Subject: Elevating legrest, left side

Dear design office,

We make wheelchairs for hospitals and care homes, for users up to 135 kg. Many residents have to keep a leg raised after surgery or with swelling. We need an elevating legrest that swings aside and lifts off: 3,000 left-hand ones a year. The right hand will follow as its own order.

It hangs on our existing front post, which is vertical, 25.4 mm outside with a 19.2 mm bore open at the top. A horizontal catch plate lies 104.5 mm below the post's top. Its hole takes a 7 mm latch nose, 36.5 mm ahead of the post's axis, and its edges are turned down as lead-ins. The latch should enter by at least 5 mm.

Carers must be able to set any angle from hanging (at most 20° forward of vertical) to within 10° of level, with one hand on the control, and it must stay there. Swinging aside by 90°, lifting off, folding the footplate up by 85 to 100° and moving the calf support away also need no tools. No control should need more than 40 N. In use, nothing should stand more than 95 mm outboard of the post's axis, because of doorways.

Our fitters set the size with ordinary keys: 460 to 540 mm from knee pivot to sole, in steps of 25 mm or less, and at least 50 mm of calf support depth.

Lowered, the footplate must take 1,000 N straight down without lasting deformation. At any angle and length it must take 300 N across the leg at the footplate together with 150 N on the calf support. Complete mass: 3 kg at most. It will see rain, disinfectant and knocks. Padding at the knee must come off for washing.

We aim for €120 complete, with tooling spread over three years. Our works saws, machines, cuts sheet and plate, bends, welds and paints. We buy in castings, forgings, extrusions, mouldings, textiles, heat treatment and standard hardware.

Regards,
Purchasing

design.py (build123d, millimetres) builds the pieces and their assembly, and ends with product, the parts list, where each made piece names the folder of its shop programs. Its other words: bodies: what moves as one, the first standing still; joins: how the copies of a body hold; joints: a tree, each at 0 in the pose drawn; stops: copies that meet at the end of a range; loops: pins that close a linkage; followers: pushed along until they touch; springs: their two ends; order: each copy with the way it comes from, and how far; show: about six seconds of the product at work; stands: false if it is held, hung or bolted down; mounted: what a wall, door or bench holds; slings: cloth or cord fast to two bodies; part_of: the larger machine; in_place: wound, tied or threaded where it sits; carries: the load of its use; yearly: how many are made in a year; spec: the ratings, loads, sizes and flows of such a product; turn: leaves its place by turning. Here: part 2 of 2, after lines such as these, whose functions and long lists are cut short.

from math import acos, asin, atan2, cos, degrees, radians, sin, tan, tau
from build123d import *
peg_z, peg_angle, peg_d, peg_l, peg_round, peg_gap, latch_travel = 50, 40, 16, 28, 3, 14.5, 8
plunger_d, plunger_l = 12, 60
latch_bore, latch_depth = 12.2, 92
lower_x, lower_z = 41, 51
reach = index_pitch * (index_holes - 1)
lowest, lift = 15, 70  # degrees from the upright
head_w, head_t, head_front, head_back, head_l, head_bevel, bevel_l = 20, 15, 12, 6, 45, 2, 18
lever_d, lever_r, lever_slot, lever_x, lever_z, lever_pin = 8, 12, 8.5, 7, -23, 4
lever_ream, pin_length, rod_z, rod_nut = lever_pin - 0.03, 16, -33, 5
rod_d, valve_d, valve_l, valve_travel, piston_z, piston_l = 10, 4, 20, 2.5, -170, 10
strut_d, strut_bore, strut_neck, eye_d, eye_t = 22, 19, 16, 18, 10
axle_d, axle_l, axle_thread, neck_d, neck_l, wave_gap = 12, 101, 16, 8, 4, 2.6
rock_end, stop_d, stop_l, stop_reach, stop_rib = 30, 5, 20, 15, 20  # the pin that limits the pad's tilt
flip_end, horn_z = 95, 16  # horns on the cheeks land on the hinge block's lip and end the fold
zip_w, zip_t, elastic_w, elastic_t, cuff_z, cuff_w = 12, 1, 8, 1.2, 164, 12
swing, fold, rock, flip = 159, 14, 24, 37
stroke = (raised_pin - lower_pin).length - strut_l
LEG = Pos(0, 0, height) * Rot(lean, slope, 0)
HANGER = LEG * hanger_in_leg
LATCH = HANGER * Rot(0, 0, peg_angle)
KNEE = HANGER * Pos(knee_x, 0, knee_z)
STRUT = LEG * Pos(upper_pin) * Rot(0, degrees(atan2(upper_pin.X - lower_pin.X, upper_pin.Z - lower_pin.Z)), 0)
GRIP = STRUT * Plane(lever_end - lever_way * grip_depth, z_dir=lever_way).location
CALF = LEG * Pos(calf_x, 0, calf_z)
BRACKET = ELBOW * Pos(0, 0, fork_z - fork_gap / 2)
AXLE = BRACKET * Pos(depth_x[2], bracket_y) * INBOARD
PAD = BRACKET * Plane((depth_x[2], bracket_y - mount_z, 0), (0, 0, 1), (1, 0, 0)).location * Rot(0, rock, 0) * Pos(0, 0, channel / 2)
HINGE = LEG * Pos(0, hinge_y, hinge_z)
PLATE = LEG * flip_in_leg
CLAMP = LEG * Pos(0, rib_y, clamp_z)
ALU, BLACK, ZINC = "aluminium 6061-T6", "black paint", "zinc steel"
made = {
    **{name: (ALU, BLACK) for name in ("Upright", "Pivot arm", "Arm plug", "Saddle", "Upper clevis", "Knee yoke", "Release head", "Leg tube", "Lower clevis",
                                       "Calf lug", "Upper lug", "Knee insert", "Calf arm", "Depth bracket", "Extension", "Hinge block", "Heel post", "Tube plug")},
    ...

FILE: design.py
bought = {
    "Pin screw": "ISO4762 M8x40", "Peg screw": "ISO4762 M5x40", "Knee bolt": "ISO7380 M6x12", "Head bolt": "ISO7380 M6x35", "Strut bolt": "ISO7380 M8x30",
    "Calf bolt": "ISO7380 M6x50", "Bracket bolt": "ISO10642 M6x45", "Axle screw": "ISO10642 M6x20", "Clamp screw": "ISO7380 M8x25",
    "Plate bolt": "ISO7380 M8x75", "Post screw": "ISO7380 M5x16", "Pad screw": "WOOD 4x12",
    "Locknut M6": "ISO7040 M6", "Locknut M8": "ISO7040 M8", "Rod nut": "ISO4035 M10x1",
    "Plate friction washer": "NYLON M8", "Plate washer": "ISO7089 M8", "Clamp washer": "ISO7089 M8", "Head washer": "ISO7089 M6", "Post washer": "ISO7089 M5",
    "Lever pin": "ISO2338 4x16", "Stop pin": "ISO2338 5x20",
}
GAS = f"lockable gas spring {rod_d}/{strut_d}, stroke {stroke:.0f}, 200 N, rigid in compression to 6500 N, opens at 1 mm on its pin"
pieces = {name: {"folder": name.lower().replace(" ", "_"), "material": material, "finish": finish} for name, (material, finish) in made.items()}
pieces |= {name: {"bought": size, "finish": "blackened steel"} for name, size in bought.items()}

pieces |= {
    "Gas cylinder": {"bought": GAS, "material": "steel", "finish": BLACK, "grams": 230},
    "Gas rod": {"bought": GAS, "material": "steel", "finish": "chrome", "grams": 90,
                "threads": [{"male": True, "d": rod_d, "pitch": 1, "from": [0, 0, -head_l - rod_nut - 1], "to": [0, 0, rod_z]}]},
    "Valve pin": {"bought": GAS, "material": "steel", "finish": "chrome", "grams": 2},
    "Knee bush": {"bought": "ISO 3547 PTFE-lined flanged bush 12 x 14 x 12", "material": "steel", "finish": ZINC, "grams": 5},
    "Calf spring": {"bought": "four DIN 2093 A12.5 disc springs 6.2 x 12.5 x 0.7, nested in pairs, free height 3.4, 1200 N at 3",
                    "material": "spring steel", "finish": "blackened steel", "grams": 2},
    "Plate spring": {"bought": "two DIN 2093 A16 disc springs 8.2 x 16 x 0.9, free height 2.5, 800 N at 2.1", "material": "spring steel", "finish": "blackened steel", "grams": 2},
    "Pad spring": {"bought": "crest-to-crest wave spring 13 x 18, free height 5, 100 N at 2.6", "material": "spring steel", "finish": "blackened steel", "grams": 1},
    "Friction washer": {"bought": "nylon washer 6.4 x 12 x 0.8", "material": "PA6", "finish": "black plastic", "grams": 0.1},
    "Loop washer": {"bought": "DIN 9021 wide washer 5.3 x 15 x 1.2", "material": "steel", "finish": "blackened steel", "grams": 1.5},
    "Knee washer": {"bought": "DIN 9021 wide washer 6.4 x 18 x 1.6", "material": "steel", "finish": "blackened steel", "grams": 3},
    "Zip": {"bought": "open-ended coil zip no. 5, 130 long", "material": "fabric", "finish": "black plastic", "grams": 5},
    **{name: {"bought": f"braided elastic tape {elastic_w} wide", "material": "fabric", "finish": "black fabric", "grams": 1} for name in ("Hem elastic", "Knee elastic")},
    "Cuff elastic": {"bought": f"elastic hook-and-loop strap {cuff_w} wide", "material": "fabric", "finish": "black fabric", "grams": 2},
}
pieces["Post screw"]["finish"] = pieces["Lever pin"]["finish"] = ZINC
pieces["Plate friction washer"]["finish"] = "black plastic"
pieces["Release head"]["threads"] = [{"male": False, "d": rod_d, "pitch": 1, "from": [0, 0, -head_l], "to": [0, 0, lever_z - lever_d]}]


def at(frame, *point):
    return list((frame * Pos(*point)).position)


def way(frame, *direction):
    return list((frame * Pos(*direction)).position - frame.position)


def put(copies, frame, direction, travel):
    return {"put": copies.split(", "), "from": way(frame, *direction), "travel": travel}


def led(copy, frame, *moves):
    return {"put": [copy], "path": [way(frame, *move) for move in moves]}


def hinge(name, on, moves, frame, axis, span, **more):
    return {"name": name, "type": "hinge", "on": on, "moves": moves, "at": at(frame, 0, 0, 0), "axis": way(frame, *axis), **({"range": span} if span else {}), **more}


def slide(name, on, moves, frame, axis, span, **more):
    return hinge(name, on, moves, frame, axis, span, **more) | {"type": "slide"}


X, Y, Z, nX, nY, nZ = (1, 0, 0), (0, 1, 0), (0, 0, 1), (-1, 0, 0), (0, -1, 0), (0, 0, -1)
swing_end, head_turn, lever_turn, unscrewed = 206, 74, 13, 20 * 360

product = {
    "name": "Swing-away elevating legrest",
    "yearly": 3000,
    "part_of": "wheelchair",
    "stands": False,
    "mounted": ["Swing pin-1", "Saddle-1"],
    "pieces": pieces,
    "bodies": {
        "hanger": ["Upright-1"],
        "latch": ["Latch plunger-1", "Latch peg-1", "Peg screw-1"],
        "head": ["Release head-1", "Lever pin-1", "Gas rod-1", "Rod nut-1"],
        "lever": ["Release lever-1", "Lever grip-1"],
        "valve": ["Valve pin-1"],
        "cylinder": ["Gas cylinder-1"],
        "leg": ["Leg tube-1", "Knee insert-1", "Knee bush-1", "Knee bush-2", "Lower clevis-1", "Strut bolt-1", "Locknut M8-1", "Calf lug-1", "Upper lug-1",
                "Friction washer-1", "Calf bush-1", "Calf spring-1", "Calf bolt-1", "Locknut M6-2",
                "Padding-1", "Outer sleeve-1", "Inner sleeve-1", "Zip-1", "Hem elastic-1"],
        "arm": ["Calf arm-1"],
        "bracket": ["Depth bracket-1", "Friction washer-2", "Calf bush-2", "Calf spring-2", "Bracket bolt-1", "Locknut M6-3",
                    "Pad axle-1", "Axle screw-1", "Stop pin-1", "Pad spring-1"],
        "pad": ["Pad mount-1", "Pad board-1", "Calf pad-1", "Pad screw-1", "Pad screw-2", "Pad screw-3", "Pad screw-4"],
        "extension": ["Extension-1", "Clamp nut-1", "Clamp washer-1", "Tube plug-1", "Hinge block-1", "Plate friction washer-1", "Plate washer-1", "Plate bolt-1",
                      "Plate bush-1", "Plate spring-1", "Locknut M8-2", "Heel loop-1"],
        "clamp": ["Clamp screw-1"],
        "plate": ["Footplate-1", "Heel post-1", "Loop washer-1", "Post washer-1", "Post screw-1", "Post screw-2"],
    },
    "joins": [
        # TIG fillets, the calf lugs bolted to a spacer; each weldment is then heat treated back to T6, reamed and coated
        *[[copy, "Upright-1", "weld"] for copy in ("Pivot arm-1", "Saddle-1", "Upper clevis-1", "Knee yoke-1")],
        *[[copy, "Leg tube-1", "weld"] for copy in ("Lower clevis-1", "Calf lug-1", "Upper lug-1", "Knee insert-1")],
        ["Hinge block-1", "Extension-1", "weld"],
        ["Knee bush-1", "Knee insert-1", "press"], ["Knee bush-2", "Knee insert-1", "press"],
        ["Lever pin-1", "Release head-1", "press"], ["Stop pin-1", "Pad axle-1", "press"],
        ["Lever grip-1", "Release lever-1", "press"],
        ["Tube plug-1", "Extension-1", "glue"], ["Clamp nut-1", "Extension-1", "glue"],  # gap-filling epoxy
        ["Peg screw-1", "Latch plunger-1", "glue"], ["Pin screw-1", "Arm plug-1", "glue"], ["Post screw-2", "Heel post-1", "glue"],  # thread-locking compound
        ["Calf pad-1", "Pad board-1", "overmould"],
        ["Padding-1", "Leg tube-1", "press"],
        # The cover is sewn aside as one piece. Its hood goes over the knee, its cuff is strapped round the upright and its sleeve zipped round the padding
        ["Cuff elastic-1", "Upright-1", "tie"], ["Outer sleeve-1", "Inner sleeve-1", "sew"], ["Outer cover-1", "Inner cover-1", "sew"],
        *[[copy, f"{side} sleeve-1", "sew"] for side in ("Outer", "Inner") for copy in ("Zip-1", "Hem elastic-1", f"{side} cover-1")],
        *[[copy, f"{side} cover-1", "sew"] for side, n in (("Inner", 1), ("Outer", 2)) for copy in ("Cuff elastic-1", f"Knee elastic-{n}")],
    ],
    "joints": [
        # The whole legrest also swings aside on its pin and lifts off, in the chair's tube, and the pad's depth is set by moving its screw
        hinge("lift", "hanger", "leg", KNEE, nY, [0, lift], holds_by=["Gas cylinder-1", "Gas rod-1"], after={"release": lever_turn}),
        hinge("head", "hanger", "head", STRUT, nY, [0, head_turn]),
        slide("strut", "head", "cylinder", STRUT, nZ, [0, stroke]),
        hinge("release", "head", "lever", STRUT * Pos(lever_x, 0, lever_z), nY, [0, lever_turn], holds_by=["Valve pin-1", "Release lever-1"]),  # the gas returns it
        slide("valve", "head", "valve", STRUT, nZ, [0, valve_travel]),
        slide("latch", "hanger", "latch", HANGER, Z, [0, latch_travel]),
        hinge("swing", "leg", "arm", CALF, Z, [-swing, swing_end - swing], holds_by=["Friction washer-1", "Calf arm-1"]),
        hinge("fold", "arm", "bracket", BRACKET, Z, [-fold, 90 - fold], holds_by=["Friction washer-2", "Calf arm-1"]),
        hinge("rock", "bracket", "pad", AXLE, Z, [-rock_end - rock, rock_end - rock], holds_by=["Pad spring-1", "Pad mount-1"]),
        # The screw passes through one of the leg tube's holes; with it out, the extension slides to another, or right out
        slide("length", "leg", "extension", LEG, nZ, [0, reach], holds_by=["Clamp washer-1", "Leg tube-1"], after={"clamp": unscrewed}, comes_out=True),
        hinge("clamp", "extension", "clamp", CLAMP, Y, [0, unscrewed], comes_out=True) | {"type": "screw", "pitch": 1.25},
        hinge("flip", "extension", "plate", HINGE, nX, [-flip, flip_end - flip], holds_by=["Plate friction washer-1", "Footplate-1"]),
    ],
    "loops": [{"between": ["cylinder", "leg"], "at": at(LEG, -lower_x, 0, lower_z), "axis": way(LEG, *Y)}],
    "followers": [{"joint": "valve", "between": ["Valve pin-1", "Release lever-1"], "toward": -1}],
    "stops": [
        {"joint": "lift", "at": 0, "between": ["Gas rod-1", "Gas cylinder-1"]},
        {"joint": "lift", "at": lift, "between": ["Gas rod-1", "Gas cylinder-1"]},
        {"joint": "release", "at": lever_turn, "between": ["Release lever-1", "Release head-1"]},
        {"joint": "latch", "at": 0, "between": ["Latch peg-1", "Upright-1"]},
        {"joint": "latch", "at": latch_travel, "between": ["Latch peg-1", "Upright-1"]},
        {"joint": "swing", "at": -swing, "between": ["Calf arm-1", "Leg tube-1"]},
        {"joint": "swing", "at": swing_end - swing, "between": ["Calf arm-1", "Leg tube-1"]},
        {"joint": "fold", "at": -fold, "between": ["Depth bracket-1", "Calf arm-1"]},
        {"joint": "fold", "at": 90 - fold, "between": ["Depth bracket-1", "Calf arm-1"]},
        {"joint": "flip", "at": -flip, "between": ["Footplate-1", "Extension-1"]},
        {"joint": "flip", "at": flip_end - flip, "between": ["Footplate-1", "Hinge block-1"]},
        *[{"joint": "rock", "at": end - rock, "between": ["Stop pin-1", "Pad mount-1"]} for end in (-rock_end, rock_end)],
    ],
    "springs": [{"copy": "Latch spring-1", "from": ["latch", at(HANGER, 0, 0, plunger_l)], "to": ["hanger", at(HANGER, 0, 0, latch_depth)]}],
    "slings": [["Heel loop-1", "extension", "plate"], ["Outer cover-1", "hanger", "leg"], ["Inner cover-1", "hanger", "leg"]],
    "order": [
        {"put": ["Upright-1"]},
        put("Pivot arm-1, Saddle-1", HANGER, nX, 30),
        put("Upper clevis-1, Knee yoke-1", HANGER, X, 30),
        put("Arm plug-1", HANGER, nX, 40),
        put("Swing pin-1", HANGER, nZ, 15),
        put("Pin screw-1", HANGER, nZ, 50),
        put("Latch spring-1", HANGER, nZ, 110),
        put("Latch plunger-1", HANGER, nZ, 80),
        put("Latch peg-1", LATCH, X, 30),
        put("Peg screw-1", LATCH, X, 55),
        {"group": "leg", "steps": [
            {"put": ["Leg tube-1"]},
            put("Lower clevis-1", LEG, nX, 20),
            put("Calf lug-1, Upper lug-1", LEG, X, 20),
            put("Knee insert-1", LEG, Z, 35),
            put("Knee bush-1", LEG, nY, 20),
            put("Knee bush-2", LEG, Y, 20),

            {"group": "foot", "steps": [
                {"put": ["Extension-1"]},
                put("Hinge block-1", LEG, nZ, 70),
                put("Tube plug-1", LEG, nZ, 40),
                put("Clamp nut-1", LEG, Z, 40),
                {"group": "plate", "steps": [
                    {"put": ["Footplate-1"]},
                    led("Plate bush-1", PLATE, (12, 0, 0), (0, 0, 30)),
                    put("Heel post-1", PLATE, Z, 20),
                    put("Post washer-1", PLATE, nZ, 20),
                    put("Post screw-2", PLATE, nZ, 30)]},
                put("@plate", PLATE, nY, 50),
                put("Plate friction washer-1", HINGE * Rot(-10, 0, 0), Z, 40),
                put("Plate washer-1", LEG, X, 60),
                put("Plate bolt-1", LEG, X, 120),
                put("Plate spring-1", LEG, nX, 60),
                put("Locknut M8-2", LEG, nX, 60),
                {"put": ["Heel loop-1"], "in_place": "wound"},  # each end is wrapped and its lap stitched
                put("Loop washer-1", PLATE, Z, 20),
                put("Post screw-1", PLATE, Z, 25)]},
            put("@foot", LEG, nZ, 200),
            put("Clamp washer-1", LEG, Y, 15),
            put("Clamp screw-1", LEG, Y, 35),
            led("Calf bush-1", LEG, (0, 0, -10), (30, 0, 0)),
            put("Calf arm-1", LEG, X, 30),
            put("Friction washer-1", LEG, nY, 30),
            put("Calf spring-1", LEG, X, 20),
            put("Calf bolt-1", LEG, Z, 60),
            put("Locknut M6-2", LEG, nZ, 15),
            put("Padding-1", LEG, Z, 130),
            {"group": "bracket", "steps": [{"put": ["Depth bracket-1"]}, led("Calf bush-2", BRACKET, (0, 0, 10), (30, 0, 0))]},
            put("@bracket", BRACKET, nX, 30),
            put("Friction washer-2", BRACKET, nY, 30),
            put("Bracket bolt-1", LEG, Z, 55),
            put("Calf spring-2", LEG, nZ, 20),
            put("Locknut M6-3", LEG, nZ, 15),
            {"group": "pad", "steps": [
                {"put": ["Pad board-1"]},
                put("Calf pad-1", PAD, Z, 30),
                {"group": "axle", "steps": [
                    {"put": ["Pad axle-1"]},
                    put("Pad spring-1", AXLE, Z, axle_l),
                    put("Stop pin-1", AXLE, nX, 25),
                    put("Pad mount-1", AXLE, nX, 30) | {"turn": {"at": at(AXLE, 0, 0, 0), "axis": way(AXLE, *Z), "angle": -rock}}]},
                put("@axle", PAD, nZ, 20),
                put("Pad screw-1, Pad screw-2, Pad screw-3, Pad screw-4", PAD, nZ, 30)]},
            put("@pad", AXLE, Z, 40),
            put("Axle screw-1", AXLE, nZ, 30),
            {"group": "strut", "steps": [
                {"put": ["Release head-1"]},
                put("Release lever-1", STRUT, nX, 30),
                put("Lever pin-1", STRUT, nY, 20),
                put("Lever grip-1", GRIP, Z, 50),
                {"group": "gas spring", "steps": [{"put": ["Gas rod-1", "Valve pin-1", "Gas cylinder-1"]}, put("Rod nut-1", STRUT, Z, 30)]},
                put("@gas spring", STRUT, nZ, 25)]},
            put("@strut", LEG, nX, 30),
            put("Strut bolt-1", LEG, nY, 40),
            put("Locknut M8-1", LEG, Y, 15)]},
        put("@leg", HANGER, X, 120),
        put("Knee pin-1, Head bolt-1", HANGER, nY, 65),
        put("Knee washer-1", HANGER, nY, 15),
        put("Knee bolt-1", HANGER, nY, 20),
        put("Knee washer-2, Head washer-1", HANGER, Y, 15),
        put("Knee bolt-2, Locknut M6-1", HANGER, Y, 20),
        {"group": "cover", "steps": [
            {"put": ["Outer sleeve-1"]},
            put("Inner sleeve-1", LEG, nY, 40),
            put("Zip-1", LEG, nX, 15),
            put("Hem elastic-1", LEG, nZ, 25),
            put("Outer cover-1", LEG, Y, 50),
            put("Inner cover-1", LEG, nY, 50),
            put("Cuff elastic-1", HANGER, nZ, 20),
            put("Knee elastic-1", LEG, nY, 15),
            put("Knee elastic-2", LEG, Y, 15)]},
        {"put": ["@cover"], "in_place": "opened"},  # with zip and cuff open it goes on, and comes off for washing or to reach the bolts
    ],
    "carries": [{"on": ["Footplate-1"], "newtons": 1000, "way": way(HANGER, *nZ)}],  # straight down on the chair, with the leg lowered and the plate on its stop
    "spec": {"loads": [{"on": "Footplate-1", "newtons": 300, "way": way(LEG, *nX)},  # across the leg, as when it is raised
                       {"on": "Calf pad-1", "newtons": 150, "way": way(PAD, *nZ)}, {"joint": "release", "newtons": 100}, {"joint": "latch", "newtons": 150}]},
    "show": [
        {"move": {"release": lever_turn, "flip": -flip}, "seconds": 0.7},
        {"move": {"lift": lift}, "seconds": 1.5},
        {"move": {"release": 0, "swing": -swing, "fold": -fold, "rock": -rock}, "seconds": 1.3},
        {"move": {"latch": latch_travel, "release": lever_turn}, "seconds": 0.5},
        {"move": {"latch": 0, "lift": 0}, "seconds": 1.5},
        {"move": {"release": 0, "flip": flip_end - flip}, "seconds": 0.7},
    ],
}
